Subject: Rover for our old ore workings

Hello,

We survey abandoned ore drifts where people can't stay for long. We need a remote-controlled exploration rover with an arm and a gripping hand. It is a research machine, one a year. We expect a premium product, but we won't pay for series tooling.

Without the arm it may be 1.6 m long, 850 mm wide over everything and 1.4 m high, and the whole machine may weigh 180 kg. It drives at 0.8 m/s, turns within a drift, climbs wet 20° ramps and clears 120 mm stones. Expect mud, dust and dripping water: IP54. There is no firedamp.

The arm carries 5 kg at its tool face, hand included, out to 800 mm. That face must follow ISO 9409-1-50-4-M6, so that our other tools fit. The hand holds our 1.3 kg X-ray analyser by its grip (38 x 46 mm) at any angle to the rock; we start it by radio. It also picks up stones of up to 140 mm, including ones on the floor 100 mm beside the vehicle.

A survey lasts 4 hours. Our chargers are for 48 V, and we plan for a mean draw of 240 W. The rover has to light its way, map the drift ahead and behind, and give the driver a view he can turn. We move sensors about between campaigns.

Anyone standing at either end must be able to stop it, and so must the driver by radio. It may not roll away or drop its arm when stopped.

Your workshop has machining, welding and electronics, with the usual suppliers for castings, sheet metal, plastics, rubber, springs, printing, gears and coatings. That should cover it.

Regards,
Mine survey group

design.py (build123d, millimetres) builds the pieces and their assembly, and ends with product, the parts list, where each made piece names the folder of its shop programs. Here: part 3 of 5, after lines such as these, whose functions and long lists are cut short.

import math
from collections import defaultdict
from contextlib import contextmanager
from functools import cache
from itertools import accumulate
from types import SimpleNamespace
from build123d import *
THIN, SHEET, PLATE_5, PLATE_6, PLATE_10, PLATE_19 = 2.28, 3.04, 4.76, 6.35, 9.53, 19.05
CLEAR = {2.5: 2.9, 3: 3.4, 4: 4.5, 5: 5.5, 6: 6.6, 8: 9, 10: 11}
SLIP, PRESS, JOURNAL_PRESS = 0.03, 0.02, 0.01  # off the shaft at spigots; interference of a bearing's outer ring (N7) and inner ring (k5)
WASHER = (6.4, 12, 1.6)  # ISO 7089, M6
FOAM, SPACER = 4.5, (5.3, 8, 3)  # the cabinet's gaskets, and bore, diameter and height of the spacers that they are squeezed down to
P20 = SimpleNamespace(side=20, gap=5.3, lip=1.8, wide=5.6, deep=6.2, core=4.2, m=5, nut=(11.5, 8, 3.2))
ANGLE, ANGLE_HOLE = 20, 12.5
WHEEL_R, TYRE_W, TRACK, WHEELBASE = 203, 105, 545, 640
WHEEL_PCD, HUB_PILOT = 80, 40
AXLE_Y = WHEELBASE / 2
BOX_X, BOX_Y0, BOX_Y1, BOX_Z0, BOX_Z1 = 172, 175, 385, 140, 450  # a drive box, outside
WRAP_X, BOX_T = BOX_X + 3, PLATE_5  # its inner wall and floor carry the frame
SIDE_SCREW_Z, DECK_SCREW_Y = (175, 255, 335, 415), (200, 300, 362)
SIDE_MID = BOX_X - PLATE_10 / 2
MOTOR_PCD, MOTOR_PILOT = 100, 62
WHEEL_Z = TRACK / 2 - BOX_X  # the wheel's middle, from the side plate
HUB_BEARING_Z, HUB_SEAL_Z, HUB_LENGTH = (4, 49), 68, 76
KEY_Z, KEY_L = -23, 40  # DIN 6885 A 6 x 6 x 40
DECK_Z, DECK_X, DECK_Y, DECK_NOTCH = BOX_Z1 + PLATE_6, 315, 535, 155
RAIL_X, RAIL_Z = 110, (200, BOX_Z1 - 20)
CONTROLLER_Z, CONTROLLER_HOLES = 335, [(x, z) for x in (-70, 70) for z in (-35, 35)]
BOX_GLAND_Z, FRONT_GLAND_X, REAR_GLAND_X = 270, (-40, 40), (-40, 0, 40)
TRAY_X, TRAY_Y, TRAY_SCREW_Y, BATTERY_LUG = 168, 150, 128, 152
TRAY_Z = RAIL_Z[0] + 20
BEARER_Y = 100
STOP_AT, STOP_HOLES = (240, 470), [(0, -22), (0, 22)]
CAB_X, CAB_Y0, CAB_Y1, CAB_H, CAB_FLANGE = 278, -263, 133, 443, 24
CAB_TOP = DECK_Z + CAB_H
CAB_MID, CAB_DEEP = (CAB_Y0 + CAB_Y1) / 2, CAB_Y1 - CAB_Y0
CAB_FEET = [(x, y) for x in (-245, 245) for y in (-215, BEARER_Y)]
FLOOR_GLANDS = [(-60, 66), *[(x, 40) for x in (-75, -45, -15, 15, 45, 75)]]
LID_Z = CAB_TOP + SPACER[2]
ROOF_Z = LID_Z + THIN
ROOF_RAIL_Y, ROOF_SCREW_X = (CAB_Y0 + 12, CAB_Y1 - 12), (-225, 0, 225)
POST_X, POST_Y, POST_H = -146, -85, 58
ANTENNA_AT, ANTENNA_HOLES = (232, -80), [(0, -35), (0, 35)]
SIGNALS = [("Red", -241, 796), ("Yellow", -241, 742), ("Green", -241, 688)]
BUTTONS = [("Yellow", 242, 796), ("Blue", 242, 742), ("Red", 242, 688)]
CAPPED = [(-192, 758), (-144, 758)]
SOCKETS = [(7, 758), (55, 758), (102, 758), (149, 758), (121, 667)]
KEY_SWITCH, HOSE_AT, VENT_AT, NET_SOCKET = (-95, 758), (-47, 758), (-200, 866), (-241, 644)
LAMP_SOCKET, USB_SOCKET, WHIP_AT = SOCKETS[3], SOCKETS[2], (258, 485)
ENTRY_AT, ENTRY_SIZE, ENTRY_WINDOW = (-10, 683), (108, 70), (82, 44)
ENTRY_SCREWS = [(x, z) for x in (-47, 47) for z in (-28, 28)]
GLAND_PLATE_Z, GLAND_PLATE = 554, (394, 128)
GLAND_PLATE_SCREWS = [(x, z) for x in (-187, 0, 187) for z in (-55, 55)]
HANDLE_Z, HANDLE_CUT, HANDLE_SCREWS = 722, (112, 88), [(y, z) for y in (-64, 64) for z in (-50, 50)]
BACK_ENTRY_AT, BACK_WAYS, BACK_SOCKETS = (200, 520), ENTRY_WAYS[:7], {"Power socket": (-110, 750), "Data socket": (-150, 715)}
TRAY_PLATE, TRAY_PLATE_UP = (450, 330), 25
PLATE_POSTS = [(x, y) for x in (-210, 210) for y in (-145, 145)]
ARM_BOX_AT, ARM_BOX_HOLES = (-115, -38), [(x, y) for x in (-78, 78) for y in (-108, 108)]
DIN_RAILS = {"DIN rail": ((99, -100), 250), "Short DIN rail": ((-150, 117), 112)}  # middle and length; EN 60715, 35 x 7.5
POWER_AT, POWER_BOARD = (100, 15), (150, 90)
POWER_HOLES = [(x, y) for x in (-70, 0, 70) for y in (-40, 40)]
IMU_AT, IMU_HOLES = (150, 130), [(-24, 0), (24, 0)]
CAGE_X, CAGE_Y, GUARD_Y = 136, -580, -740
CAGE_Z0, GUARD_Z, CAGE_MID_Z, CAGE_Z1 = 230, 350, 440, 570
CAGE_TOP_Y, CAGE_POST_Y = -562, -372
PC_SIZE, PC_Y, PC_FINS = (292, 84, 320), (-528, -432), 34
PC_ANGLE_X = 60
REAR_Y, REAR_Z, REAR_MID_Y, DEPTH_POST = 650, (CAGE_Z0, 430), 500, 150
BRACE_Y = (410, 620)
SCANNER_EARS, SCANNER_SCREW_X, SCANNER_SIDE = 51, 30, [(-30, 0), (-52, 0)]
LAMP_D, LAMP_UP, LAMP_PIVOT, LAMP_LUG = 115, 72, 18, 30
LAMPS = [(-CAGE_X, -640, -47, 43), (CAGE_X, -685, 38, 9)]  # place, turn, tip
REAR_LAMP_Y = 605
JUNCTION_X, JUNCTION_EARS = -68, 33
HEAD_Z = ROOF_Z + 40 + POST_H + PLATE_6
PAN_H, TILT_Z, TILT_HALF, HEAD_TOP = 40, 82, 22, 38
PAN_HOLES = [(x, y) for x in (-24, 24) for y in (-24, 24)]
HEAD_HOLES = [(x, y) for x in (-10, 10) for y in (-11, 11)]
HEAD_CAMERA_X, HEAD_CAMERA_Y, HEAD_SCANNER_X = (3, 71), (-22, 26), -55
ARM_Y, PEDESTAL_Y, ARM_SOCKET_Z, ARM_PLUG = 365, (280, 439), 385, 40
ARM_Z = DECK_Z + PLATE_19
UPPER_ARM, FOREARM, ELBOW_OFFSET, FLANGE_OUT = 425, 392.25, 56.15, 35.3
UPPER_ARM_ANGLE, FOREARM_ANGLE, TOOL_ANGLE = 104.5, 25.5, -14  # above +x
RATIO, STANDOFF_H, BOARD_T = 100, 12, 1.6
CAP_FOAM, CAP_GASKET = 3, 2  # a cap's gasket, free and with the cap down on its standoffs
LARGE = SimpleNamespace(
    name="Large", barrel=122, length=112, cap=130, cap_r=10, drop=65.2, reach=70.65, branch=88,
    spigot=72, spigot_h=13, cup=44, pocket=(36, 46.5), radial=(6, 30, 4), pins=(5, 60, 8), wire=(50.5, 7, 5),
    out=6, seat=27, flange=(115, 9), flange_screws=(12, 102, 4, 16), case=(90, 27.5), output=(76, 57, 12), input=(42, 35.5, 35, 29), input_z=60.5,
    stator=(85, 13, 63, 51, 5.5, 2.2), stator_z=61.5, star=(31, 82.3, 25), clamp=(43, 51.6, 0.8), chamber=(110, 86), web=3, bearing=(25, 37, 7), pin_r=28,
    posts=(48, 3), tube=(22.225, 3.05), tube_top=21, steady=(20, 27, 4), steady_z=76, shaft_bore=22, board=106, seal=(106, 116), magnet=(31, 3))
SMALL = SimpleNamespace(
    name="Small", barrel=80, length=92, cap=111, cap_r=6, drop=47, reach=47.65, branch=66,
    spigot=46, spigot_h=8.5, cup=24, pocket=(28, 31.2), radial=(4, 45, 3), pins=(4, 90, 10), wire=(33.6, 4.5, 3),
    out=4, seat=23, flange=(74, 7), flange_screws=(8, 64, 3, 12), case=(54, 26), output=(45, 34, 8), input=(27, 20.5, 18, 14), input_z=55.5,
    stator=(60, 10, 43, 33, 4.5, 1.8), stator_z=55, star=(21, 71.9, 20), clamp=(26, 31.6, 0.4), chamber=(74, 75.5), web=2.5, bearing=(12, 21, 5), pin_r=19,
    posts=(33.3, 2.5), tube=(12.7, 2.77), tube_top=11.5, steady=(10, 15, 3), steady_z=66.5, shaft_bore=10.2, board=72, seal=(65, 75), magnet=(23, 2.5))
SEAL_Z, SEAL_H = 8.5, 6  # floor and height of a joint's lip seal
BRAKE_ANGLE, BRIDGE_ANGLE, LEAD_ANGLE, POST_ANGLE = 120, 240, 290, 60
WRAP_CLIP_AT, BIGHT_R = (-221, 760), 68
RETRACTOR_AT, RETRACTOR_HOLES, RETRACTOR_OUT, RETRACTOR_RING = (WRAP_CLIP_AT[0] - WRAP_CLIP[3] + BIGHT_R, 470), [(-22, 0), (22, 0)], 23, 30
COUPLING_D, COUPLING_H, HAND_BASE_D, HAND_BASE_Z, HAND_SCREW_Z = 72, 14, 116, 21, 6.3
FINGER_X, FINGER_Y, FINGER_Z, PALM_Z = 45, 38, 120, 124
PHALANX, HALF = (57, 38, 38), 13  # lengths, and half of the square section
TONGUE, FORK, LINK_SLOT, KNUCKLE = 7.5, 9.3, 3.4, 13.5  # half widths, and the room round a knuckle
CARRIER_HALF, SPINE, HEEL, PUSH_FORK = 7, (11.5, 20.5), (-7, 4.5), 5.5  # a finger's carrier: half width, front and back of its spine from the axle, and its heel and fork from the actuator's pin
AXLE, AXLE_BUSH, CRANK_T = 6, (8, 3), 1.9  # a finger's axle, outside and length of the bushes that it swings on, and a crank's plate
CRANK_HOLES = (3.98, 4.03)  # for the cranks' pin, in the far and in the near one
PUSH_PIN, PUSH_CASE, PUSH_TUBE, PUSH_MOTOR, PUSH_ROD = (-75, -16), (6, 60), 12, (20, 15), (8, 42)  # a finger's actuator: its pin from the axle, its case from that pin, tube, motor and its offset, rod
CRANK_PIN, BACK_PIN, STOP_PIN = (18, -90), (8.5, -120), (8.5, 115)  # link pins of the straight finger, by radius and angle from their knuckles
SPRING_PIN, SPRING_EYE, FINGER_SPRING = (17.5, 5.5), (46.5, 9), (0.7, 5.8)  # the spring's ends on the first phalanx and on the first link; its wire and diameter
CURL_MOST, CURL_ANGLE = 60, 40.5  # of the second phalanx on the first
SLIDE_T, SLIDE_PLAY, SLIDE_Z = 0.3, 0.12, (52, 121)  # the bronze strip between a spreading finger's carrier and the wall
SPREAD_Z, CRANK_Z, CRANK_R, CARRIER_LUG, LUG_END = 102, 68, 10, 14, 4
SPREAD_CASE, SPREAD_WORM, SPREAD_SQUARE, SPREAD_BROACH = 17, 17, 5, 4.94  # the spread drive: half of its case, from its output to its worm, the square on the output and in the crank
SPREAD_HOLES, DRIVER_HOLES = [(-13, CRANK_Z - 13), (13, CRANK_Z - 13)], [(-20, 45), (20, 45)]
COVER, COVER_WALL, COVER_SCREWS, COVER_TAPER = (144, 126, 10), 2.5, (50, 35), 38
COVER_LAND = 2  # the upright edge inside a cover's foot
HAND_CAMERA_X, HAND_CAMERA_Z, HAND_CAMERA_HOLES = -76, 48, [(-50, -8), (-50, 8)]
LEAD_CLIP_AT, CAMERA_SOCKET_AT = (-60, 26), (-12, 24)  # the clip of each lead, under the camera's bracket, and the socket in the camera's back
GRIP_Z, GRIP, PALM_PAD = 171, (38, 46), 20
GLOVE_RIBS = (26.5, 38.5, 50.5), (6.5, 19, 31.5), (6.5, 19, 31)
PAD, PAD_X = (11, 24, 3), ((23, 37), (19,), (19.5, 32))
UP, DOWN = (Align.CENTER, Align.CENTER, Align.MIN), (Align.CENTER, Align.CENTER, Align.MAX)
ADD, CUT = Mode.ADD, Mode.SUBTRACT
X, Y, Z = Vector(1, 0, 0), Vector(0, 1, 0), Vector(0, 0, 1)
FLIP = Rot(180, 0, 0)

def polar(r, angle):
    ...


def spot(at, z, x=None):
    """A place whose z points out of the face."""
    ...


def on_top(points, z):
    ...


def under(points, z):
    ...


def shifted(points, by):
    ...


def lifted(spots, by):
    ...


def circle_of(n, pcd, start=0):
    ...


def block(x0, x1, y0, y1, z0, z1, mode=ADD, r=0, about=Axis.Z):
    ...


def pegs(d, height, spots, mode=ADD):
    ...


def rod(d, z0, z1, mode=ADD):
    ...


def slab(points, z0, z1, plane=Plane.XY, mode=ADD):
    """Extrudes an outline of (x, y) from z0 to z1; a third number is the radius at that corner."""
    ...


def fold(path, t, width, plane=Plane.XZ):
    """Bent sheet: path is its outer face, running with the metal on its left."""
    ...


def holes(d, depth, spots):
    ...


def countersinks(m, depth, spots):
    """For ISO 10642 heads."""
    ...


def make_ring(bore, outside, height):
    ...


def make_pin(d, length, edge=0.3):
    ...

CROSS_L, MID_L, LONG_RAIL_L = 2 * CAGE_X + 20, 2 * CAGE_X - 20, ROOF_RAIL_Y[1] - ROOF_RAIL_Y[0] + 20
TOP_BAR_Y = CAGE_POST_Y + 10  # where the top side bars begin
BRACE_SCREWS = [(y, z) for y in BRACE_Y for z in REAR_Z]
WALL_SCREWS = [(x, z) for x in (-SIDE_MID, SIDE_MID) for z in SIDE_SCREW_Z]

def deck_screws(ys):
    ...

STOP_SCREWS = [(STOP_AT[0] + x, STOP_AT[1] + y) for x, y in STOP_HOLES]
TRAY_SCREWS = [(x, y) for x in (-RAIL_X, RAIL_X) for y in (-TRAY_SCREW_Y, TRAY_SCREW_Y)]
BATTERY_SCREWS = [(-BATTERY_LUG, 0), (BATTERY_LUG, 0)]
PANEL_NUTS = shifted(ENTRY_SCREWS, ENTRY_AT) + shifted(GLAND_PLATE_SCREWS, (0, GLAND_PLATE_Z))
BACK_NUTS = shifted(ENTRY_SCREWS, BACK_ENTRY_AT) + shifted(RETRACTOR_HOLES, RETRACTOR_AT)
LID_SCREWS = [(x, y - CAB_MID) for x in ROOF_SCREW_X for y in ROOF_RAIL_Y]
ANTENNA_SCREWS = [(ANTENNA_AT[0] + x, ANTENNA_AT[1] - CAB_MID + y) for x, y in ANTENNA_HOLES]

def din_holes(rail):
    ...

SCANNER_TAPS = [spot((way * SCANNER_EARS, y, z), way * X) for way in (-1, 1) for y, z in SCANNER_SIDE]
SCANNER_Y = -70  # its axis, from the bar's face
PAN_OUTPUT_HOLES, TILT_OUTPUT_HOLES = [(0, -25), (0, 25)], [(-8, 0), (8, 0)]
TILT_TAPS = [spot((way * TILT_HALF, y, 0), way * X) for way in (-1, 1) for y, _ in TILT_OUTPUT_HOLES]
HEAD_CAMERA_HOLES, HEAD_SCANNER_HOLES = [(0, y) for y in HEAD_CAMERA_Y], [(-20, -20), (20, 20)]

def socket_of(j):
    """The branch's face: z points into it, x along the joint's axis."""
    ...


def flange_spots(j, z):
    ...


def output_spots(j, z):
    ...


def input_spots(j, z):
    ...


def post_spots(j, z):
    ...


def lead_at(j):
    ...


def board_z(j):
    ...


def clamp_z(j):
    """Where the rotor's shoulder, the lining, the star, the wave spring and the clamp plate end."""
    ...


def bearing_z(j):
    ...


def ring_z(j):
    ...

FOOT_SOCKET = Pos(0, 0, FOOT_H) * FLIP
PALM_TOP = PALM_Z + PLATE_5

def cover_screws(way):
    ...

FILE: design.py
def make_spread_crank():
    with BuildPart() as crank:
        with BuildSketch():
            SlotCenterToCenter(2 * CRANK_R, 10, rotation=90)
        extrude(amount=PLATE_6)
        holes(3, PLATE_6, on_top([(0, -CRANK_R), (0, CRANK_R)], PLATE_6))
        Box(SPREAD_BROACH, SPREAD_BROACH, PLATE_6, align=UP, mode=CUT)
    return crank.part


def link(length, eye, waist, hole, thick):
    with BuildPart() as bar_:
        with BuildSketch():
            with Locations((0, 0), (length, 0)):
                Circle(eye / 2)
            with Locations((length / 2, 0)):
                Rectangle(length, waist)
        extrude(amount=thick / 2, both=True)
        holes(hole, thick, on_top([(0, 0), (length, 0)], thick / 2))
    return bar_.part


SPREAD_LINK = math.hypot(FINGER_Y - CARRIER_LUG, CRANK_R)


def heading(a, b):
    return math.degrees(math.atan2((b - a).Y, (b - a).X))


def swing_to(pivot, r, pin, length, side):
    """The angle of a lever r about pivot whose end is linked to pin."""
    span = (pin - pivot).length
    return heading(pivot, pin) + side * math.degrees(math.acos((r ** 2 + span ** 2 - length ** 2) / (2 * r * span)))


# A finger has two freedoms and one actuator, which pushes the pin of its cranks: 450 N on an arm of 13.7 to 18 gives 6 N m or more over the whole stroke of 19.
# The spring holds it straight on its stop, so it closes as one lever and pinches with its tip; where the first phalanx or the root of the second meets the work,
# the cranks go on and wrap the outer phalanges round it. Links that keep the tips parallel are left out
KNUCKLE_AT = Vector(PHALANX[0], 0)
STOP_AT_KNUCKLE = KNUCKLE_AT + polar(*STOP_PIN)
LINKS = [round((KNUCKLE_AT + polar(*BACK_PIN) - polar(*CRANK_PIN)).length, 1), round((Vector(PHALANX[1], 0) + polar(*BACK_PIN) - polar(*STOP_PIN)).length, 1)]


def finger_frames(curl):
    """Cranks, outer phalanges and both links, seen from the first phalanx, for an angle of the second."""
    second = Pos(KNUCKLE_AT) * Rot(0, 0, curl)
    back, tip = ((second * Pos(*p)).position for p in (polar(*BACK_PIN), (PHALANX[1], 0)))
    crank = Rot(0, 0, swing_to(Vector(), CRANK_PIN[0], back, LINKS[0], -1) - CRANK_PIN[1])
    third = Pos(tip) * Rot(0, 0, swing_to(tip, BACK_PIN[0], STOP_AT_KNUCKLE, LINKS[1], 1) - BACK_PIN[1])
    ends = ((crank * Pos(*polar(*CRANK_PIN))).position, back), (STOP_AT_KNUCKLE, (third * Pos(*polar(*BACK_PIN))).position)
    return crank, second, third, [Pos(a) * Rot(0, 0, heading(a, b)) for a, b in ends]


def crank_lead(curl):
    return round(finger_frames(curl)[0].orientation.Z, 1)


def spring_ends(curl):
    pin, eye = Vector(*SPRING_PIN), (finger_frames(curl)[3][0] * Pos(*SPRING_EYE)).position
    return pin + (eye - pin).normalized() * 1.5, eye


SPRING_L = round(math.dist(*spring_ends(CURL_ANGLE)), 1)


def make_finger_spring():
    wire, outside = FINGER_SPRING
    return make_ring(outside - 2 * wire, outside, SPRING_L)


def finger_crank(pin_hole):
    """A pair of them only keeps the pin at its radius: they run on the axle, and carry no torque."""
    pin = polar(*CRANK_PIN)
    with BuildPart() as crank:
        slab([(-7, 7, 6.9), (-7, 0), (-4.5, pin[1] - 4.5, 4), (4.5, pin[1] - 4.5, 4), (7, 0), (7, 7, 6.9)], 0, CRANK_T)
        holes(pin_hole, CRANK_T, on_top([pin], CRANK_T))
        holes(AXLE + SLIP, CRANK_T, [Pos(0, 0, CRANK_T)])
    return crank.part


def make_finger_crank():
    """The far one of the pair: it lies on the anvil as the pin is pressed in."""
    return finger_crank(CRANK_HOLES[0])


def make_near_finger_crank():
    """The pin slides through it."""
    return finger_crank(CRANK_HOLES[1])


def make_spread_link():
    return link(SPREAD_LINK, 8, 4, 4.01, SHEET)


def make_first_link():
    """Cranked to pass over the carrier's eye and under the glove; the spring hooks into its ledge."""
    length, (x, y) = LINKS[0], SPRING_EYE
    with BuildPart() as bar_:
        slab([(0, -2.7), (18, 2.2), (length, -2.7), (length + 1.5, 0), (length + 1.5, y + 1.6, 1.5), (x, y + 1.6), (x, y - 1.6), (x + 4.5, y - 1.6, 1), (x + 4.5, 3.3, 1), (18, 7.8, 8), (0, 2.7)],
             -PLATE_6 / 2, PLATE_6 / 2)
        for d, at in ((8, 0), (7, length)):
            pegs(d, PLATE_6, [Pos(at, 0, -PLATE_6 / 2)])
        through(4.03, [(0, 0)])
        through(3.03, [(length, 0)])
        holes(2, 3.2, [spot((x + 2, y + 1.6, 0), Y)])
    return bar_.part


def make_second_link():
    return link(LINKS[1], 7, 4.6, 3.03, PLATE_6)


def through(d, points):
    holes(d, 2 * HALF, on_top(points, HALF))


def tongue(notch):
    """The narrow root of an outer phalanx. The stop pin runs in the notch: it meets the horn with the finger straight, and the floor at full curl."""
    r, (x, y), floor = 6.6, polar(*STOP_PIN), polar(STOP_PIN[0], STOP_PIN[1] - CURL_MOST)[1] - 1.5
    horn = x + math.sqrt((r - 1.5) ** 2 - (floor + r - y) ** 2)
    with BuildSketch(Plane.XY.offset(-TONGUE)) as lobe:
        Circle(HALF - 0.7)
        Polygon((0, 0.7 - HALF), (KNUCKLE, -HALF), (KNUCKLE, HALF), (0, HALF - 0.7), align=None)
        if notch:
            with Locations((horn - r, floor)):
                RectangleRounded(KNUCKLE + r - horn, 4 * r, r, align=(Align.MIN, Align.MIN), mode=CUT)
    extrude(lobe.sketch, amount=2 * TONGUE)


def knuckle_fork(length):
    block(length - KNUCKLE, length + HALF, -HALF, HALF, -TONGUE - 0.2, TONGUE + 0.2, CUT)
    through(3.98, [(length, 0)])


def link_slot(end):
    block(-HALF, end, -HALF, HALF - 2, -LINK_SLOT, LINK_SLOT, CUT)


def make_first_phalanx():
    length = PHALANX[0]
    with BuildPart() as phalanx:
        with BuildSketch():
            with Locations((length / 2, 0)):
                SlotCenterToCenter(length, 2 * HALF)
        extrude(amount=HALF, both=True)
        block(-HALF, KNUCKLE + 0.5, -HALF, HALF, -FORK, FORK, CUT)
        knuckle_fork(length)
        link_slot(length)
        through(2.98, [tuple(STOP_AT_KNUCKLE)[:2], SPRING_PIN])
        through(AXLE_BUSH[0], [(0, 0)])
    return phalanx.part


def outer_root(notch=False):
    tongue(notch)
    block(-HALF, KNUCKLE, -HALF, HALF, -LINK_SLOT, LINK_SLOT, CUT)
    through(4.03, [(0, 0)])
    through(2.98, [polar(*BACK_PIN)])


def make_second_phalanx():
    length = PHALANX[1]
    with BuildPart() as phalanx:
        slab([(KNUCKLE, -HALF), (length + HALF, -HALF, HALF - 0.01), (length + HALF, HALF, HALF - 0.01), (KNUCKLE, HALF)], -HALF, HALF)
        outer_root(notch=True)
        knuckle_fork(length)
        link_slot(length)
    return phalanx.part

def make_third_phalanx():
    with BuildPart() as phalanx:
        slab([(KNUCKLE, -HALF), (PHALANX[2], -HALF, 6), (PHALANX[2], HALF, 2), (KNUCKLE, HALF)], -HALF, HALF)
        outer_root()
    return phalanx.part


def glove(x0, x1, ribs, tip=False):
    """A ribbed rubber cover for the back and sides of a phalanx; the glove is split at the knuckles"""
    slope, skin = math.tan(math.radians(36)), HALF + 2.5
    with BuildPart() as cover:
        block(x0, x1, -skin, 2 * HALF, -skin, skin, r=5, about=Axis.X)
        if tip:
            fillet(cover.faces().sort_by(Axis.X)[-1].edges(), 4.5)
        for x in ribs:
            with BuildPart() as rib:
                block(x - 4.5, x + 4.5, -skin - 3, 2 * HALF + 3, -skin - 3, skin + 3, r=10, about=Axis.X)
                fillet([e for f in rib.faces().filter_by(Axis.X) for e in f.edges()], 2.8)
        front = [(x1 + 1, -20), (x1 + 1, HALF)] if tip else [(x1 + 1, -20), (x1 + 1, -1 / slope), (x1 - slope * HALF, HALF)]
        rear = [(x0 + slope * HALF, HALF), (x0 - 1, -1 / slope), (x0 - 1, -20)] if x0 < 1 else [(x0 - 1, HALF), (x0 - 1, -20)]
        slab(front + rear, -20, 20, mode=Mode.INTERSECT)
        block(x0 - 1, PHALANX[2] if tip else x1 + 1, -HALF, HALF + 1, -HALF, HALF, CUT)
    return cover.part


def make_first_glove():
    return glove(21, PHALANX[0] - 0.6, GLOVE_RIBS[0])


def make_second_glove():
    return glove(0.6, PHALANX[1] - 0.6, GLOVE_RIBS[1])


def make_third_glove():
    return glove(0.6, PHALANX[2] + 3, GLOVE_RIBS[2], tip=True)


def make_finger_pad():
    with BuildPart() as pad:
        block(-PAD[0] / 2, PAD[0] / 2, -PAD[1] / 2, PAD[1] / 2, 0, PAD[2], r=3)
    return pad.part


def make_finger_motor():
    """Linear actuator: a gear motor beside a tube with a self-locking lead screw. The origin is the pin of its tail, and x points along its rod."""
    (start, end), (motor, aside) = PUSH_CASE, PUSH_MOTOR
    with BuildPart() as case:
        pegs(PUSH_TUBE, end - start, [spot((start, 0, 0), X)])
        with Locations(spot((start, aside, 0), X)):
            add(make_pin(motor, end - start, 1))
        block(start, end, 0, aside, 1 - PUSH_TUBE / 2, PUSH_TUBE / 2 - 1)
        slab([(-4, -4, 3.9), (start, -4), (start, 4), (-4, 4, 3.9)], -PLATE_6 / 2, PLATE_6 / 2)
        through(4.03, [(0, 0)])
        holes(PUSH_ROD[0] + 0.1, 36, [spot((end, 0, 0), X)])
    return case.part


def make_finger_motor_output():
    """The actuator's rod; the origin is the pin of its fork."""
    d, length = PUSH_ROD
    with BuildPart() as rod_:
        slab([(-7.5, -4.2), (4.2, -4.2, 4.1), (4.2, 4.2, 4.1), (-7.5, 4.2)], -CARRIER_HALF, CARRIER_HALF)
        pegs(d, length - 7.5, [spot((-length, 0, 0), X)])
        block(-4.5, 5, -5, 5, -LINK_SLOT, LINK_SLOT, CUT)
        through(4.03, [(0, 0)])
    return rod_.part


SPREAD_TAPS = on_top([(y, z - CRANK_Z) for y, z in SPREAD_HOLES], 0)


def make_spread_motor():
    """Its worm lies over a wheel of 28, which carries 140 N at 2 N m."""
    with BuildPart() as case:
        block(-SPREAD_CASE, SPREAD_CASE, -SPREAD_CASE, SPREAD_WORM + 9, -18, 0, r=3)
        pegs(17, 36, [spot((-SPREAD_CASE, SPREAD_WORM, -9), -X)])
        holes(8.3, 16.3, [Pos()])
        holes(3, 7.5, SPREAD_TAPS)
    return case.part


SPREAD_CRANK_Z = PLATE_10 + SLIDE_PLAY + SLIDE_T


def make_spread_motor_output():
    with BuildPart() as shaft:
        rod(8, -16, SPREAD_CRANK_Z)
        with Locations((0, 0, SPREAD_CRANK_Z)):
            Box(SPREAD_SQUARE, SPREAD_SQUARE, PLATE_6, align=UP)
    return shaft.part


def make_hand_driver():
    with BuildPart() as module:
        block(-24, 24, -14, 14, 0, 3, r=2)
        block(-16, 16, -14, 14, 3, 10)
        holes(CLEAR[3], 3, on_top([(y, 0) for y, _ in DRIVER_HOLES], 3))
    return module.part


def cover_body(inset, land=0):
    x, y, r = COVER
    with BuildPart(mode=Mode.PRIVATE) as body:
        for z, wide, high, corner in ((HAND_BASE_Z + land, HAND_BASE_D, HAND_BASE_D, HAND_BASE_D / 2 - 1), (COVER_TAPER, x, y, r)):
            with BuildSketch(Plane.XY.offset(z)):
                RectangleRounded(wide - 2 * inset, high - 2 * inset, corner - inset)
        loft()
        if land:
            extrude(body.faces().sort_by(Axis.Z)[0], amount=land)
        block(inset - x / 2, x / 2 - inset, inset - y / 2, y / 2 - inset, COVER_TAPER, PALM_TOP - inset, r=r - inset)
        fillet(body.faces().sort_by(Axis.Z)[-1].edges(), 4 - inset)
    return body.part


def hand_cover(way, windows):
    with BuildPart() as cover:
        add(cover_body(0))
        add(cover_body(COVER_WALL, COVER_LAND), mode=CUT)
        for x, y in cover_screws(way):
            pegs(8, 11, [Pos(x, y, HAND_BASE_Z)])
            pegs(6, 11, [Pos(1.09 * x, 1.09 * y, HAND_BASE_Z)])
        holes(2.4, 11, under(cover_screws(way), HAND_BASE_Z))
        block(0, -way * 80, -80, 80, 0, 140, CUT)
        block(-28.3, 28.3, -58.3, 58.3, PALM_Z - 1, 140, CUT)
        for y0, y1 in windows:
            block(0, way * 80, y0, y1, FINGER_Z - 6, 140, CUT)
    return cover.part


def make_thumb_cover():
    return hand_cover(-1, [(-14.5, 14.5)])


def make_finger_cover():
    return hand_cover(1, [(-58.3, -17), (17, 58.3)])


HAND_CAMERA_TAPS = [spot((0, 0, z), X) for z in (-9, 9)]
LEAD_CLIPS = [spot((LEAD_CLIP_AT[0], side * LEAD_CLIP_AT[1], COUPLING_H - SHEET), -Z, -X) for side in (1, -1)]
CAMERA_SOCKET = spot((*CAMERA_SOCKET_AT, -17), -Z, Y)


def make_hand_camera_bracket():
    """The two wings of its foot carry the clips that take the pull of the wrap"""
    foot, back, wing = COUPLING_H - SHEET, LEAD_CLIP_AT[0] - 8, LEAD_CLIP_AT[1] + 7.5
    with BuildPart() as bracket:
        fold([(HAND_CAMERA_X, HAND_CAMERA_Z + 17), (HAND_CAMERA_X, foot), (-44, foot)], SHEET, 30, Plane.XZ)
        slab([(back, -wing, 7.5), (-47, -wing, 3), (-47, wing, 3), (back, wing, 7.5)], foot, COUPLING_H)
        holes(CLEAR[4], SHEET, on_top(HAND_CAMERA_HOLES, COUPLING_H))
        holes(5.4, SHEET, LEAD_CLIPS)
        countersinks(3, SHEET, [Pos(HAND_CAMERA_X + SHEET, 0, HAND_CAMERA_Z) * s for s in HAND_CAMERA_TAPS])
    return bracket.part


def make_hand_camera():
    """It looks along z."""
    with BuildPart() as camera:
        block(-36, 0, -84, 86, -17, 17, r=3, about=None)
        holes(14, 2, on_top([(-18, y) for y in (-38, 14, 38)], 17))
        holes(3, 6, HAND_CAMERA_TAPS)
        holes(8, 7, [CAMERA_SOCKET])
    return camera.part


# The analyser, seen from the side: x along the tool from the flange, y up
def make_analyser_body():
    with BuildPart() as body:
        slab([(34, 68, 6), (112, 86, 10), (142, 92, 14), (150, 60), (192, 60), (200, 98, 20), (222, 124, 20), (246, 134, 2), (240, 150), (188, 131), (134, 108), (93, 105, 8), (78, 116, 8),
              (92, 158, 40), (112, 190), (86, 180, 8), (60, 132, 60), (32, 80, 6)], -31, 31)
        chamfer([e for f in body.faces().filter_by(Axis.Z) for e in f.edges()], 1.5)
        for way in (-1, 1):  # it narrows to the grip
            slab([(way * 32, 112), (way * GRIP[0] / 2, 78), (way * GRIP[0] / 2, 55), (way * 32, 55)], 120, 260, Plane(origin=(0, 0, 0), x_dir=(0, 0, -1), z_dir=(1, 0, 0)), CUT)
        with BuildSketch(Plane.XZ.offset(-62)):
            with Locations((GRIP_Z, 0)):
                RectangleRounded(GRIP[1], GRIP[0], 16)
        extrude(amount=122)
        block(GRIP_Z + 20, GRIP_Z + 31, 62, 88, -7, 7, r=4)  # trigger
    return body.part


def make_analyser_head():
    with BuildPart() as head:
        slab([(240, 150), (234, 221, 2), (175, 208, 200), (112, 190), (92, 158, 40), (78, 116, 8), (93, 105, 8), (134, 108), (188, 131)], -34, 34)
        for way in (-1, 1):  # it narrows to the nose
            slab([(150, way * 35), (250, way * 20), (250, way * 35)], -240, -90, Plane.XZ, CUT)
            with BuildSketch(Plane(origin=(192, 201, way * 28.7), x_dir=(1, 0.2, -way * 0.15), z_dir=(0.15, 0, way))):
                SlotOverall(66, 5)  # vent
            extrude(amount=4, both=True, mode=CUT)
    return head.part


def make_analyser_foot():
    with BuildPart() as foot:
        slab([(132, -60), (134, -72, 4), (212, -78, 5), (220, -60, 3)], -26, 26)
        chamfer([e for f in foot.faces().filter_by(Axis.Z) for e in f.edges()], 2)
    return foot.part


# ---------------------------------------------------------------- where each copy sits, what it moves with, and when it goes in
places, bodies, steps = defaultdict(list), defaultdict(list, frame=[]), [[]]
groups, joins, joints, stops, couples, loops, springs, drives, wheels = [], [], [], [], [], [], [], [], []


def xyz(at, *point):
    return [round(v, 3) for v in (at * Pos(*point) if point else at).position]


def way_of(at, way=Z):
    return [round(v, 5) for v in (at * Pos(way)).position - at.position]


def aimed(at, way):
    """The same place, turned about its z until its x points that way."""
    return Plane(origin=at.position, x_dir=way, z_dir=way_of(at)).location


def put(piece, at, body="frame"):
    places[piece].append(at)
    bodies[body].append(copy := f"{piece}-{len(places[piece])}")
    return copy


def bring(copies, way, travel):
    steps[-1].append({"put": copies, "from": list(way), "travel": travel} if steps[-1] else {"put": copies})
    return copies


def fit(piece, at, body="frame", way=Z, travel=80, **joined):
    """Puts one copy in, from a way that is given in its own coordinates."""
    copy, = bring([put(piece, at, body)], way_of(at, way), travel)
    joins.extend([copy, other, how] for how, other in joined.items())
    return copy


def fit_all(piece, spots, frame=Pos(), body="frame", travel=None, way=Z, **joined):
    """Screws, nuts and pins: those that come from the same side go in together. Screws get a locking and sealing compound"""
    by_way = defaultdict(list)
    for s in spots:
        by_way[tuple(v + 0.0 for v in way_of(frame * s, way))].append(put(piece, frame * s, body))
    for direction, copies in by_way.items():
        bring(copies, direction, travel or float(piece.rpartition("x")[2]) + 3)
        joins.extend([copy, other, how] for copy in copies for how, other in joined.items())
    return sum(by_way.values(), [])


@contextmanager
def group(name, way, travel):
    steps.append([])
    yield
    groups.append({"group": name, "steps": steps.pop()})
    bring([f"@{name}"], way, travel)


def hinge(name, on, at, limits=None, way=Z, **words):
    joints.append({"name": name, "type": "hinge", "on": on, "moves": name, "at": xyz(at), "axis": way_of(at, way), **({"range": list(limits)} if limits else {}), **words})


def fit_bar(piece, at, way, travel, nuts=(), nut="Slot nut M5"):
    """A profile, with its slot nuts slid in from the end beforehand."""
    if not nuts:
        return bring([put(piece, at)], way, travel)
    with group(f"{piece} {len(places[piece]) + 1} with nuts".lower(), way, travel):
        fit(piece, at)
        for s in sorted(nuts, key=lambda s: (at.inverse() * s).position.Z):
            bring([put(nut, s)], way_of(at), 580)


def angle_nuts(at, crossing=False):
    """The nuts under an angle's foot and behind its back; crossing: the bar behind it lies on the one below."""
    return at * Pos(ANGLE_HOLE, 0, 0), at * (spot((0, 0, ANGLE / 2), X, Y) if crossing else spot((0, 0, ANGLE_HOLE), X, Z))


def fit_angle(piece, at, back=8, crossing=False):
    foot, wall = angle_nuts(at, crossing)
    fit(piece, at, way=(X + Z).normalized(), travel=30)
    fit_all(f"Button screw M5x{back}", lifted([wall], 3), travel=30)
    fit_all("Button screw M5x8", lifted([foot], 3), travel=20)


def seal(copy, *others):
    joins.extend([copy, other, "glue"] for other in others)


def fit_gasket(piece, at, screws):
    fit(piece, at * Pos(0, 0, (SPACER[2] - FOAM) / 2), travel=10)
    fit_all("Gasket spacer", on_top(screws, 0), at, travel=10)


def fit_frame_screws(spots, frame=Pos()):
    """spots lie on the profile's face."""
    fit_all("Button screw M5x25", lifted(spots, -P20.deep), frame, travel=35)


def fit_gland(at, wall):
    fit("Cable gland", at, travel=14)
    fit("Lock nut M16", at * Pos(0, 0, -wall) * FLIP, travel=14)


def bearing(name, at, inner, outer, seat, way):
    rings = bring([put(f"{name} inner ring", at, inner), put(f"{name} outer ring", at, outer)], way_of(at, way), 40)
    joins.append([rings[1], seat, "press"])
    return rings[0]


FRONT, REAR = Rot(0, 0, 180), Pos()
BOX_AT, WALL_OF_BOX = Pos(0, BOX_Y0, BOX_Z0), Pos(0, BOX_Y1 - SHEET, BOX_Z0)
ARM_SOCKET = spot((0, BOX_Y1, ARM_SOCKET_Z), Y)


def build_wheel_drive(end, side, name, shell):
    axle = end * spot((side * BOX_X, AXLE_Y, WHEEL_R), side * X, side * Y)
    with group(f"{name} drive", way_of(axle), 200):
        plate = fit("Side plate", end * spot((BOX_X - PLATE_10 if side > 0 else -BOX_X, AXLE_Y, WHEEL_R), X, Y))
        with group(f"{name} hub", way_of(axle), 60):
            housing = fit("Hub housing", axle)
            inner = bearing("Hub bearing", axle * Pos(0, 0, HUB_BEARING_Z[0]), name, "frame", housing, -Z)
            outer = bearing("Hub bearing", axle * Pos(0, 0, HUB_BEARING_Z[1]), name, "frame", housing, Z)
            fit("Shaft seal", axle * Pos(0, 0, HUB_SEAL_Z + 7) * FLIP, way=-Z, travel=12, press=housing)
            fit("Hub O-ring", axle * Pos(0, 0, -2.5), way=-Z, travel=6)
            shaft = fit("Hub shaft", axle, name, travel=130)
            joins.extend([[inner, shaft, "press"], [outer, shaft, "press"]])
            fit("Circlip", axle * Pos(0, 0, HUB_BEARING_Z[0] - 1.25), name, -Z, 50, snap=shaft)
            fit("Key", axle * spot((6.5, 0, KEY_Z), X, Z), name, travel=10, press=shaft)
        flange = axle * Pos(0, 0, -PLATE_10)
        motor = bring([put("Wheel motor", flange), put("Wheel motor output", flange, name)], way_of(axle, -Z), 50)
        fit_all("Cap screw M6x30", under(circle_of(4, MOTOR_PCD, 45), -10), flange)
    deck, box, wall = shell
    seal(plate, housing, deck, box)
    seal(fit("Side shim", end * spot((side * SIDE_MID, BOX_Y1 - SHEET, 0), -Y), way=Y, travel=310), plate, wall)
    hinge(name, "frame", spot(axle.position, X))
    drives.append({"joint": name, "by": motor, "rated": 110, "peak": 160, "speed": 254, "brake": True})
    return axle


def build_chassis():
    fit("Front box wall", FRONT * WALL_OF_BOX, way=Y, weld=fit("Front drive box", FRONT * BOX_AT))
    for x in (-RAIL_X, RAIL_X):
        low, high = (spot((x, -BOX_Y0, z), Y) for z in RAIL_Z)
        fit_bar("Frame rail", low, Y, 30, [spot((x, y, TRAY_Z), Z, Y) for y in (-TRAY_SCREW_Y, TRAY_SCREW_Y)], "Large slot nut M6")
        fit_bar("Frame rail", high, Y, 30, [spot((x, BEARER_Y, BOX_Z1), Z, Y)], "Large slot nut M6")
        fit_all("Button screw M8x20", [spot((x, BOX_Y0 + BOX_T, z), Y) for z in RAIL_Z], FRONT)
    with group("rear box", Y, 80):
        fit("Rear box wall", WALL_OF_BOX, way=Y, weld=fit("Rear drive box", BOX_AT))
    fit_all("Button screw M8x20", [spot((x, BOX_Y0 + BOX_T, z), Y) for x in (-RAIL_X, RAIL_X) for z in RAIL_Z])
    for end in (FRONT, REAR):
        fit("Motor controller", end * spot((0, BOX_Y0 + BOX_T, CONTROLLER_Z), Y), travel=20)
        fit_all("Button screw M4x10", [spot((x, BOX_Y0, CONTROLLER_Z + z), -Y) for x, z in CONTROLLER_HOLES], end)
        for x in FRONT_GLAND_X if end is FRONT else REAR_GLAND_X:
            fit_gland(end * spot((x, BOX_Y0, BOX_GLAND_Z), -Y), BOX_T)
    fit("Arm socket", ARM_SOCKET, travel=20)
    fit("Lock nut M16", ARM_SOCKET * Pos(0, 0, -SHEET) * FLIP, travel=20)
    for x in (-CAGE_X, CAGE_X):
        fit("Bottom side bar", spot((x, -BOX_Y1, CAGE_Z0), -Y))
        fit_all("Button screw M5x16", [spot((x, SHEET - BOX_Y1, CAGE_Z0), Y)])
        for z in REAR_Z:
            lamp = [spot((x, REAR_LAMP_Y, z + 10), Z, Y)] if z > CAGE_Z0 else []
            out = X * (x / CAGE_X)
            fit_bar("Rear side bar", spot((x, BOX_Y1, z), Y, out), Y, 30, lamp + [spot(out * (CAGE_X + 10) + (0, y, z), out) for y in BRACE_Y])
            fit_all("Button screw M5x16", [spot((x, BOX_Y1 - SHEET, z), -Y)])
    tray = Pos(0, 0, TRAY_Z)
    with group("battery tray", X, 340):
        sheet = fit("Battery tray", tray)
        fit_all("Clinch nut M6", under(BATTERY_SCREWS, 0), tray, travel=5, press=sheet)
    steps[-1][-1] = {"put": ["@battery tray"], "path": [[0, 0, 10], [340, 0, 0]]}
    fit_all("Button screw M6x14", on_top(TRAY_SCREWS, SHEET), tray)
    axles = {}
    for end, word in ((FRONT, "front"), (REAR, "rear")):
        deck, *walls = shell = [f"{word.title()} {piece}-1" for piece in ("deck", "drive box", "box wall")]
        seal(deck, *walls)
        for side in (-1, 1):
            name = f"{word} {'left' if (side < 0) == (end is REAR) else 'right'} wheel"
            axles[name] = build_wheel_drive(end, side, name, shell)
        for y, way, length in ((BOX_Y0, -Y, 12), (BOX_Y1, Y, 16)):
            fit_all(f"Button screw M5x{length}", [spot((x, y, z), way) for x, z in WALL_SCREWS], end)
    for name, axle in axles.items():
        middle = axle * Pos(0, 0, WHEEL_Z)
        _, tyre = bring([put("Rim", middle, name), put("Tyre", spot(middle.position, X), name)], way_of(axle), 80)
        fit_all("Hex bolt M10x16", on_top(circle_of(4, WHEEL_PCD, 45), 1.5), middle, name)
        wheels.append([name, tyre])
    for end, deck in ((FRONT, "Front deck"), (REAR, "Rear deck")):
        at = end * Pos(0, 0, BOX_Z1)
        with group(deck.lower(), Z, 40):
            fit(deck, at)
            stop = at * Pos(*STOP_AT, PLATE_6)
            bring([put("Stop station base", stop), put("Stop station lid", stop), put("Stop station head", stop * spot((38, 0, 34), X))], Z, 20)
            fit_all("Button screw M5x12", under(STOP_SCREWS, 0), at)
            for x in (-CAGE_X, CAGE_X) if end is FRONT else ():
                fit("Cage post", Pos(x, CAGE_POST_Y, DECK_Z))
                fit_all("Button screw M5x16", under([(x, CAGE_POST_Y)], BOX_Z1))
            for over_ in (0, 180):
                fit("Edge trim", at * Pos(0, 0, PLATE_6 / 2) * Rot(0, over_, 0), way=(X + Y).normalized(), travel=20, clamp=f"{deck}-1")
    fit_all("Countersunk screw M5x16", on_top(deck_screws(DECK_SCREW_Y[:1]), DECK_Z))
    fit_all("Button screw M5x16", on_top(deck_screws(DECK_SCREW_Y[1:]), DECK_Z), FRONT)
    fit("Bearer", Pos(0, BEARER_Y, BOX_Z1))
    fit_all("Countersunk screw M6x16", on_top([(-RAIL_X, BEARER_Y), (RAIL_X, BEARER_Y)], DECK_Z))


def on_front(x, z):
    return spot((x, CAB_Y0, z), -Y)


def on_back(x, z):
    """Its x is the robot's -x, and its y points up."""
    return spot((x, CAB_Y1, z), Y, -X)


def fit_panel_unit(at, nut, *parts):
    bring([put(piece, at * Pos(0, 0, z)) for piece, z in parts], way_of(at), 45)
    fit(nut, at * Pos(0, 0, -THIN) * FLIP, travel=40)


DIN_UNITS = {"Contactor": (45, 80, 90), "Safety relay": (22.5, 99, 110), "Network switch": (30, 100, 100), "Converter 24 V": (55, 108, 110), "Converter 12 V": (40, 108, 110),
             "Drive relay": (22.5, 70, 90), "Lamp relay": (17.5, 70, 90), "USB hub": (30, 70, 90)}
HOSE_ELBOW = on_front(*HOSE_AT) * Rot(0, 0, -5)
BACK_ENTRY, RETRACTOR, WRAP_CLIP_PLACE = on_back(*BACK_ENTRY_AT), on_back(*RETRACTOR_AT), spot((WRAP_CLIP_AT[0], CAB_Y1, WRAP_CLIP_AT[1]), Y)
PLATE_AT = Pos(0, CAB_MID, DECK_Z + TRAY_PLATE_UP)
PLATE_TOP = PLATE_AT * Pos(0, 0, PLATE_5)


def build_cabinet():
    floor_at = Pos(0, CAB_MID, DECK_Z)
    with group("cabinet", Z, 120):
        floor = fit("Cabinet floor", floor_at)
        front = fit("Front panel", Pos(0, CAB_Y0, DECK_Z), way=-Y, weld=floor)  # TIG corner welds, ground flush
        back = fit("Back panel", Pos(0, CAB_Y1, DECK_Z) * Rot(0, 0, 180), way=-Y, weld=floor)
        for side in (-1, 1):
            wall = fit("Side panel", Pos(side * CAB_X, CAB_MID, DECK_Z) * Rot(0, 0, 90 * side), way=-Y, weld=floor)
            joins.extend([[wall, front, "weld"], [wall, back, "weld"]])
        for y, wall in zip(ROOF_RAIL_Y, (front, back)):
            fit_all("Clinch nut M5", under([(x, y) for x in ROOF_SCREW_X], CAB_TOP - THIN), travel=5, press=wall)
        fit_all("Clinch nut M4", [spot((x, CAB_Y0 + THIN, z), Y) for x, z in PANEL_NUTS], travel=5, press=front)
        for nut, points in (("Clinch nut M4", BACK_NUTS), ("Clinch nut M5", [WRAP_CLIP_AT])):
            fit_all(nut, [spot((x, CAB_Y1 - THIN, z), -Y) for x, z in points], travel=5, press=back)
        fit_all("Clinch standoff", on_top(PLATE_POSTS, 0), floor_at, travel=30, way=-Z, press=floor)
        for x, y in FLOOR_GLANDS:
            fit_gland(Pos(x, y, DECK_Z) * FLIP, THIN)
    inside, below = on_top(CAB_FEET, DECK_Z + THIN), under(CAB_FEET, BOX_Z1)
    fit_all("Washer M6", inside, travel=5)
    fit_all("Cap screw M6x20", lifted(inside, WASHER[2]))
    fit_all("Washer M6", below, travel=14)
    fit_all("Lock nut M6", lifted(below, WASHER[2]), travel=12)
    with group("electrics", Z, 450):
        fit("Mounting plate", PLATE_AT)
        for (piece, (at, length)), units in zip(DIN_RAILS.items(), (list(DIN_UNITS)[:5], list(DIN_UNITS)[5:])):
            rail, x = fit(piece, PLATE_TOP * Pos(*at)), at[0] - length / 2 + 16
            fit_all("Button screw M4x6", on_top(shifted(din_holes(piece), at), 1), PLATE_TOP)
            for name in units:
                fit(name, PLATE_TOP * Pos(x + DIN_UNITS[name][0] / 2, at[1]), travel=20, snap=rail)
                x += DIN_UNITS[name][0] + 5
        fit("Arm controller", PLATE_TOP * Pos(*ARM_BOX_AT))
        fit_all("Button screw M5x8", on_top(shifted(ARM_BOX_HOLES, ARM_BOX_AT), 3), PLATE_TOP)
        fit_all("Standoff M3", on_top(shifted(POWER_HOLES, POWER_AT), 0), PLATE_TOP, travel=10)
        fit("Power board", PLATE_TOP * Pos(*POWER_AT, STANDOFF_H))
        fit_all("Button screw M3x8", on_top(shifted(POWER_HOLES, POWER_AT), STANDOFF_H + BOARD_T), PLATE_TOP)
        fit("Inertial unit", PLATE_TOP * Pos(*IMU_AT))
        fit_all("Button screw M4x8", on_top(shifted(IMU_HOLES, IMU_AT), 3), PLATE_TOP)
    fit_all("Button screw M5x12", on_top(PLATE_POSTS, 0), PLATE_TOP)
    for colour, x, z in SIGNALS:
        fit_panel_unit(on_front(x, z), "Panel nut M22", (f"{colour} lamp body", 0), (f"{colour} lamp lens", 2))
    for colour, x, z in BUTTONS:
        fit_panel_unit(on_front(x, z), "Panel nut M22", (f"{colour} button body", 0), (f"{colour} button", 6))
    for x, z in CAPPED:
        fit_panel_unit(on_front(x, z), "Panel nut M22", ("Service socket", 0), ("Service socket cap", 4))
    for x, z in SOCKETS:
        socket = "Power socket" if (x, z) == LAMP_SOCKET else "Data socket"
        fit_panel_unit(on_front(x, z), "Panel nut M22", (socket, 0), (f"{socket} plug", 5))
    fit_panel_unit(on_front(*WHIP_AT), "Lock nut M16", ("Whip antenna", 0))
    steps[-1][-1] = {"put": steps[-1][-1]["put"], "path": [[0, 30, 0], [-40, 0, 40]]}
    fit_panel_unit(on_front(*KEY_SWITCH), "Panel nut M22", ("Key switch", 0))
    fit_panel_unit(on_front(*VENT_AT), "Lock nut M16", ("Vent plug", 0))
    fit_panel_unit(on_front(*NET_SOCKET), "Lock nut M16", ("Network socket", 0))
    fit_panel_unit(HOSE_ELBOW, "Lock nut M32", ("Hose elbow", 0))
    for piece, at in (("Cable entry", on_front(*ENTRY_AT)), ("Back cable entry", BACK_ENTRY)):
        fit(piece, at, travel=10)
        fit_all("Cap screw M4x12", on_top(ENTRY_SCREWS, 6), at, travel=25)
    hatch = on_front(0, GLAND_PLATE_Z)
    fit_gasket("Gland plate gasket", hatch, GLAND_PLATE_SCREWS)
    fit("Gland plate", hatch * Pos(0, 0, SPACER[2]), travel=10)
    fit_all("Button screw M4x10", on_top(GLAND_PLATE_SCREWS, SPACER[2] + THIN), hatch)
    for socket, at in BACK_SOCKETS.items():
        fit_panel_unit(on_back(*at), "Panel nut M22", (socket, 0), (f"{socket} plug", 5))
    for side in (-1, 1):
        at = spot((side * CAB_X, CAB_MID, HANDLE_Z), side * X, side * Y)
        fit("Side handle", at, travel=30)
        fit_all("Button screw M4x8", under(HANDLE_SCREWS, -THIN), at, travel=35)
    fit_gasket("Lid gasket", Pos(0, CAB_MID, CAB_TOP), LID_SCREWS)
    with group("lid", Z, 40):
        fit("Lid", Pos(0, CAB_MID, LID_Z))
        fit("Roof antenna", Pos(*ANTENNA_AT, ROOF_Z))
        fit_all("Button screw M4x8", under(ANTENNA_SCREWS, 0), Pos(0, CAB_MID, LID_Z))


HEAD = Pos(POST_X, POST_Y, HEAD_Z)
TILT = HEAD * Pos(0, 0, TILT_Z)
HEAD_DECK = TILT * Pos(0, 0, HEAD_TOP + PLATE_5)


def build_head():
    angles = [spot((POST_X, POST_Y + way * 20, ROOF_Z + 40), Z, way * Y) for way in (-1, 1)]
    cleats = [spot((POST_X + way * 10, y, ROOF_Z + 20), Z, way * X) for way, y in zip((1, -1), ROOF_RAIL_Y)]
    for y, cleat in zip(ROOF_RAIL_Y, cleats):
        fit_bar("Roof rail", spot((-CAB_X - 2, y, ROOF_Z + 10), X), Z, 20, angle_nuts(cleat)[:1])
        fit_frame_screws(on_top([(x, y) for x in ROOF_SCREW_X], ROOF_Z + 20))
        fit_all("End cap", [spot((way * (CAB_X + 2), y, ROOF_Z + 10), way * X) for way in (-1, 1)], travel=10, press=f"Roof rail-{len(places['Roof rail'])}")
    fit_bar("Long rail", spot((POST_X, ROOF_RAIL_Y[0] - 10, ROOF_Z + 30), Y), Z, 20, [angle_nuts(a)[0] for a in angles] + [angle_nuts(a, True)[1] for a in cleats])
    for cleat in cleats:
        fit_angle("Angle", cleat, crossing=True)
    with group("head", Z, 30):
        fit_bar("Head post", Pos(POST_X, POST_Y, ROOF_Z + 40), Z, 20, [angle_nuts(a)[1] for a in angles], "Large slot nut M5")
        fit("Head foot", HEAD * Pos(0, 0, -PLATE_6))
        fit_all("Countersunk screw M8x20", [HEAD])
        pan = bring([put("Pan drive", HEAD), put("Pan drive output", HEAD, "head pan")], Z, 20)
        fit_all("Button screw M4x12", under(PAN_HOLES, -PLATE_6), HEAD)
        tilt = bring([put("Tilt drive", TILT, "head pan"), put("Tilt drive output", TILT, "head tilt")], Z, 20)
        fit_all("Button screw M4x10", on_top(PAN_OUTPUT_HOLES, PAN_H + 4), HEAD, "head pan")
        with group("head sensors", Z, 70):
            fit("Head plate", TILT * Pos(0, 0, HEAD_TOP), "head tilt")
            bring([put("Head bracket", TILT * side, "head tilt") for side in (FRONT, REAR)], -Z, 20)
            fit_all("Countersunk screw M3x8", on_top(HEAD_HOLES, 0), HEAD_DECK, "head tilt")
            for x in HEAD_CAMERA_X:
                at = HEAD_DECK * Pos(x, 0, 0)
                bring([put("Head camera", at, "head tilt"), put("Head camera glass", at * spot((0, -82, 23), -Y), "head tilt")], Z, 20)
                fit_all("Button screw M3x10", under(HEAD_CAMERA_HOLES, -PLATE_5), at, "head tilt")
            at = HEAD_DECK * Pos(HEAD_SCANNER_X, 0, 0)
            bring([put("Head scanner", at, "head tilt"), put("Head scanner hood", at * Pos(0, 0, 44), "head tilt")], Z, 20)
            fit_all("Button screw M3x10", under(HEAD_SCANNER_HOLES, -PLATE_5), at, "head tilt")
        fit_all("Button screw M4x10", lifted(TILT_TAPS, SHEET), TILT, "head tilt")
    for a in angles:
        fit_angle("Angle", a, 12)
    hinge("head pan", "frame", HEAD, (-159, 159))
    hinge("head tilt", "head pan", TILT, (-31, 47), X)
    drives.extend({"joint": name, "by": by, "rated": 3, "peak": 4, "speed": 60, "brake": True} for name, by in (("head pan", pan), ("head tilt", tilt)))


def scanner_nuts(at):
    return [at * spot((x, 0, 0), -Y) for x in (-SCANNER_SCREW_X, SCANNER_SCREW_X)]


def fit_scanner(at):
    fit("Scanner bracket", at, way=-Y, travel=10)
    fit_all("Button screw M5x8", lifted(scanner_nuts(at), SHEET))
    bring([put("Scanner", at), put("Scanner lid", at), put("Scanner hood", at * Pos(0, SCANNER_Y, -22))], way_of(at, -Y), 70)
    fit_all("Button screw M5x10", lifted(SCANNER_TAPS, SHEET), at)


def lamp_place(foot, tip):
    return foot * Pos(0, 0, LAMP_PIVOT) * Rot(tip, 0, 0) * spot((0, 0, LAMP_UP), -Y)


def fit_lamp(foot, tip):
    """The pivot bolt draws the bracket's ears onto the lug."""
    fit("Lamp bracket", foot, travel=10)
    fit_all("Button screw M5x8", [Pos(0, 0, SHEET)], foot)
    at = lamp_place(foot, tip)
    bring([put("Lamp", at), put("Lamp lens", at * Pos(0, 0, 26))], Z, 40)
    fit_all("Cap screw M6x45", [spot((LAMP_LUG / 2 + SHEET, 0, LAMP_PIVOT), X)], foot)
    fit_all("Lock nut M6", [spot((-LAMP_LUG / 2 - SHEET, 0, LAMP_PIVOT), -X)], foot, travel=12)


FRONT_SCANNER, REAR_SCANNER = Pos(0, CAGE_Y - 10, CAGE_MID_Z), Pos(0, REAR_MID_Y + 10, REAR_Z[0]) * FRONT
FRONT_LAMPS = [(Pos(x, y, CAGE_Z1 + 10) * Rot(0, 0, angle), tip) for x, y, angle, tip in LAMPS]
REAR_LAMPS = [(Pos(x, REAR_LAMP_Y, REAR_Z[1] + 10) * FRONT, 5) for x in (-CAGE_X, CAGE_X)]
JUNCTION = Pos(JUNCTION_X, CAGE_TOP_Y, CAGE_Z1 + 10)
DEPTH_CAMERA = Pos(0, REAR_Y, REAR_Z[1] + 10 + DEPTH_POST)

def build_cage():
    sides, floor, top = (-1, 1), CAGE_Z0 + 10, CAGE_Z1 + 10
    for y in PC_Y[::-1]:
        at = Pos(0, y, floor)
        bring([put("Computer", at), put("Computer face", at)], -Y, 200)
        fit_frame_screws(under([(-CAGE_X, 0), (CAGE_X, 0)], -20), at)
    corners = [spot((way * (CAGE_X - 10), CAGE_Y, floor), Z, -way * X) for way in sides]
    pc_angles = [spot((way * PC_ANGLE_X, CAGE_Y + 10, floor), Z, -Y) for way in sides]
    guards = [spot((way * CAGE_X, CAGE_Y - 10, GUARD_Z + 10), Z, -Y) for way in sides]
    with group("cage front", -Y, 30):
        fit_bar("Cross bar", spot((-CROSS_L / 2, CAGE_Y, CAGE_Z0), X, -Y), Z, 20, [angle_nuts(a)[0] for a in corners])
        for k, way in enumerate(sides):
            fit_bar("Cage upright", spot((way * CAGE_X, CAGE_Y, floor), Z, way * X), Z, 20, [angle_nuts(corners[k])[1], angle_nuts(guards[k])[1]])
            fit_angle("Angle", corners[k])
            fit_bar("Guard side bar", spot((way * CAGE_X, CAGE_Y - 10, GUARD_Z), -Y), -Y, 20, [angle_nuts(guards[k])[0]])
            fit_angle("Black angle", guards[k])
        fit_bar("Middle bar", spot((-MID_L / 2, CAGE_Y, CAGE_MID_Z), X), -Y, 30, scanner_nuts(FRONT_SCANNER))
        fit_frame_screws([spot((way * (CAGE_X + 10), CAGE_Y, CAGE_MID_Z), way * X) for way in sides])
    fit_frame_screws([spot((way * CAGE_X, CAGE_Y - 10, CAGE_Z0), -Y) for way in sides])
    for a in pc_angles:  # buffers in front of the computer
        fit("Angle", a, way=X, travel=30)
        fit_all("Button screw M5x12", lifted([angle_nuts(a)[1]], 3))
    with group("cage top", Z, 30):
        fit_bar("Middle bar", spot((-MID_L / 2, CAGE_TOP_Y, CAGE_Z1), X), Z, 20, [JUNCTION * Pos(way * JUNCTION_EARS, 0, 0) for way in sides])
        for way, (x, y, _, _) in zip(sides, LAMPS):
            fit_bar("Top side bar" if way > 0 else "Left top side bar", spot((x, TOP_BAR_Y, CAGE_Z1), -Y), way * X, 20, [spot((x, y, top), Z, Y)])
            fit_frame_screws([spot((way * (CAGE_X + 10), CAGE_TOP_Y, CAGE_Z1), way * X)])
    fit_frame_screws(on_top([(way * CAGE_X, y) for way in sides for y in (CAGE_POST_Y, *PC_Y, CAGE_Y)], top))
    fit_scanner(FRONT_SCANNER)
    for z in (GUARD_Z, CAGE_Z1):
        fit("Cross bar", spot((-CROSS_L / 2, GUARD_Y, z), X, -Y), way=X, travel=10)
        fit_frame_screws([spot((way * CAGE_X, GUARD_Y - 10, z), -Y) for way in sides])
    fit("Junction box", JUNCTION, travel=10)
    fit_all("Button screw M5x8", on_top([(way * JUNCTION_EARS, 0) for way in sides], 3), JUNCTION)
    fit_bar("Middle bar", spot((-MID_L / 2, REAR_MID_Y, REAR_Z[0]), X), Y, 160, scanner_nuts(REAR_SCANNER))
    fit("Middle bar", spot((-MID_L / 2, REAR_MID_Y, REAR_Z[1]), X), way=X, travel=160)
    fit_scanner(REAR_SCANNER)
    fit("Cross bar", spot((-CROSS_L / 2, REAR_Y, REAR_Z[0]), X), way=X, travel=10)
    with group("depth camera post", Y, 20):
        fit("Rear cross bar", spot((-CROSS_L / 2, REAR_Y, REAR_Z[1]), X))
        fit("Camera post", DEPTH_CAMERA * Pos(0, 0, -DEPTH_POST))
        fit_frame_screws(under([(0, REAR_Y)], REAR_Z[1] - 10))
    fit_frame_screws([spot((way * CAGE_X, REAR_Y + 10, z), Y) for way in sides for z in REAR_Z])
    fit_frame_screws([spot((way * (CAGE_X + 10), REAR_MID_Y, z), way * X) for way in sides for z in REAR_Z])
    for way in sides:
        face = way * (CAGE_X + 10)
        fit("Rear brace", spot((min(face, face + way * SHEET), 0, 0), X), way=way * Z, travel=10)
        fit_all("Button screw M5x8", [spot((face + way * SHEET, y, z), way * X) for y, z in BRACE_SCREWS])
    for foot, tip in FRONT_LAMPS + REAR_LAMPS:
        fit_lamp(foot, tip)
    fit("Depth camera", DEPTH_CAMERA, travel=15)


# The arm's frames: J are the joints' housings, S the sockets that their output flanges sit in
def rising(angle):
    return Vector(polar(1, angle)[0], 0, polar(1, angle)[1])


FOOT = Pos(0, ARM_Y, ARM_Z)
S1 = FOOT * FOOT_SOCKET
J1 = aimed(S1, -Y)
S2 = J1 * socket_of(LARGE)
J2 = aimed(S2, rising(UPPER_ARM_ANGLE))
J3 = J2 * Pos(UPPER_ARM, 0, 0) * Rot(0, 0, 180)
S3 = aimed(J3, rising(FOREARM_ANGLE))
J4 = S3 * Pos(FOREARM, 0, ELBOW_OFFSET - SMALL.drop) * Rot(0, 180, 0)
S4 = aimed(J4, rising(TOOL_ANGLE + 90))
J5 = S4 * socket_of(SMALL).inverse()
S5 = aimed(J5, rising(TOOL_ANGLE))
J6 = S5 * socket_of(SMALL).inverse()
S6 = aimed(J6, Y)
HAND = S6 * Pos(0, 0, FLANGE_OUT)
# joint: size, housing, socket, the bodies that these belong to, its angle as drawn
ARM = {"base": (LARGE, J1, S1, "base", "frame", 0), "shoulder": (LARGE, J2, S2, "shoulder", "base", 90 - UPPER_ARM_ANGLE),
       "elbow": (LARGE, J3, S3, "shoulder", "elbow", UPPER_ARM_ANGLE - FOREARM_ANGLE), "wrist 1": (SMALL, J4, S4, "elbow", "wrist 1", TOOL_ANGLE - FOREARM_ANGLE),
       "wrist 2": (SMALL, J5, S5, "wrist 1", "wrist 2", 90), "wrist 3": (SMALL, J6, S6, "wrist 2", "wrist 3", 0)}


def build_joint(name, way, travel):
    """Gives its housing and its output flange. The cap stays off until the leads from both neighbours are in their terminals."""
    j, at, socket, fixed, out, angle = ARM[name]
    size, rotor, brake, m, post = j.name, f"{name} rotor", f"{name} brake", j.flange_screws[2], j.posts[1]
    with group(f"{name} joint", way, travel):
        housing = fit(f"{size} joint housing", at, fixed)
        stator, _ = bring([put(f"{size} stator", at, fixed), put(f"{size} windings", at, fixed)], way_of(at, -Z), 70)
        joins.append([stator, housing, "glue"])
        case, output, wave = bring([put(f"{size} reducer", at, fixed), put(f"{size} reducer output", socket, out), put(f"{size} wave generator", at, rotor)], way_of(at), 70)
        fit_all(f"Cap screw M{m}x{j.flange_screws[3]}", flange_spots(j, j.flange[1] - j.seat), at, fixed)
        fit(f"{size} joint seal", at * Pos(0, 0, -SEAL_Z), fixed, travel=12, press=housing)
        _, lining, star, spring, plate = (at * Pos(0, 0, z) for z in clamp_z(j))
        with group(f"{name} rotor", way_of(at, -Z), 70):
            shaft = fit(f"{size} rotor shaft", at, rotor)
            magnets = fit(f"{size} rotor", at, rotor, -Z, 50, glue=shaft)
            steady = bearing(f"{size} tube bearing", at * Pos(0, 0, -j.steady_z), out, rotor, shaft, Z)
            fit(f"{size} brake lining", lining, rotor, -Z, 30, glue=shaft)
        clamped = [fit(f"{size} brake star", star, brake, -Z, 40), fit(f"{size} brake spring", spring, rotor, -Z, 40)]
        fit(f"{size} brake clamp", plate, rotor, -Z, 40)
        fit_all(f"Cap screw M3x{j.star[2]}", input_spots(j, -j.star[1]), at, rotor)
        with group(f"{name} end shield", way_of(at, -Z), 40):
            shield = fit(f"{size} end shield", at, fixed)
            inner = bearing(f"{size} rotor bearing", at * Pos(0, 0, bearing_z(j)), rotor, fixed, shield, Z)
            fit("Brake solenoid", at * under([polar(j.pin_r, BRAKE_ANGLE)], -j.chamber[1] - j.web)[0], fixed, travel=10)
            fit_all(f"{size} cable bush", under([(j.wire[0], 0), lead_at(j)], -j.chamber[1] - j.web), at, fixed, 6, glue=shield)
        joins.append([inner, shaft, "glue"])  # anaerobic retaining compound for bearings, of medium strength
        fit_all(f"Standoff M{post}", post_spots(j, -j.chamber[1] - j.web), at, fixed, 25)
        fit(f"{size} motor encoder", at * Pos(0, 0, board_z(j) + 2.5), rotor, -Z, 20, glue=shaft)
        with group(f"{name} output", way_of(at), 125):
            flange = fit(f"{size} output flange", socket, out)
            tube = fit(f"{size} wire tube", socket, out, -Z, 10, glue=flange)
        joins.append([steady, tube, "glue"])  # a weak retaining compound, as under the encoder's ring: both pull off for a repair
        fit_all(f"Cap screw M{m}x{4 * m - 4}", output_spots(j, 0.5 * (m > 3)), socket, out, 26)
        fit(f"{size} drive board", at * Pos(0, 0, board_z(j)) * FLIP, fixed, travel=20)
        fit(f"{size} output encoder", socket * Pos(0, 0, ring_z(j)), out, -Z, 10, glue=tube)
        fit_all(f"Standoff M{post}", post_spots(j, board_z(j) - BOARD_T), at, fixed, 12)
        fit(f"{size} cap gasket", at * Pos(0, 0, -j.length - CAP_FOAM), fixed, -Z, 20, glue=housing)
    parent = out if fixed == name else fixed
    hinge(name, parent, at, (-360 - angle, 360 - angle))  # each joint alone; the controller keeps the sum of the turns within what the wrap's bight gives
    hinge(rotor, fixed, at)
    hinge(brake, rotor, at, holds_by=clamped[::-1])
    couples.append({"follows": rotor, "drive": name, "ratio": RATIO if fixed == name else -RATIO, "between": [wave, case if fixed == name else output], "unit": True})
    rated, peak = (108, 150) if j is LARGE else (11, 28)
    drives.append({"joint": name, "by": [stator, magnets], "rated": rated, "peak": peak, "speed": 180, "brake": True})
    return housing, flange


def fit_grooved_pins(d, length, spots, body, through):
    """One jig drills their holes in both pieces. They are solid, and driven in with sealing compound, so that the arm stays shut."""
    pins = fit_all(f"Grooved pin {d}x{length}", lifted(spots, -length), body=body, travel=22)
    joins.extend([pin, other, "press"] for pin in pins for other in through)
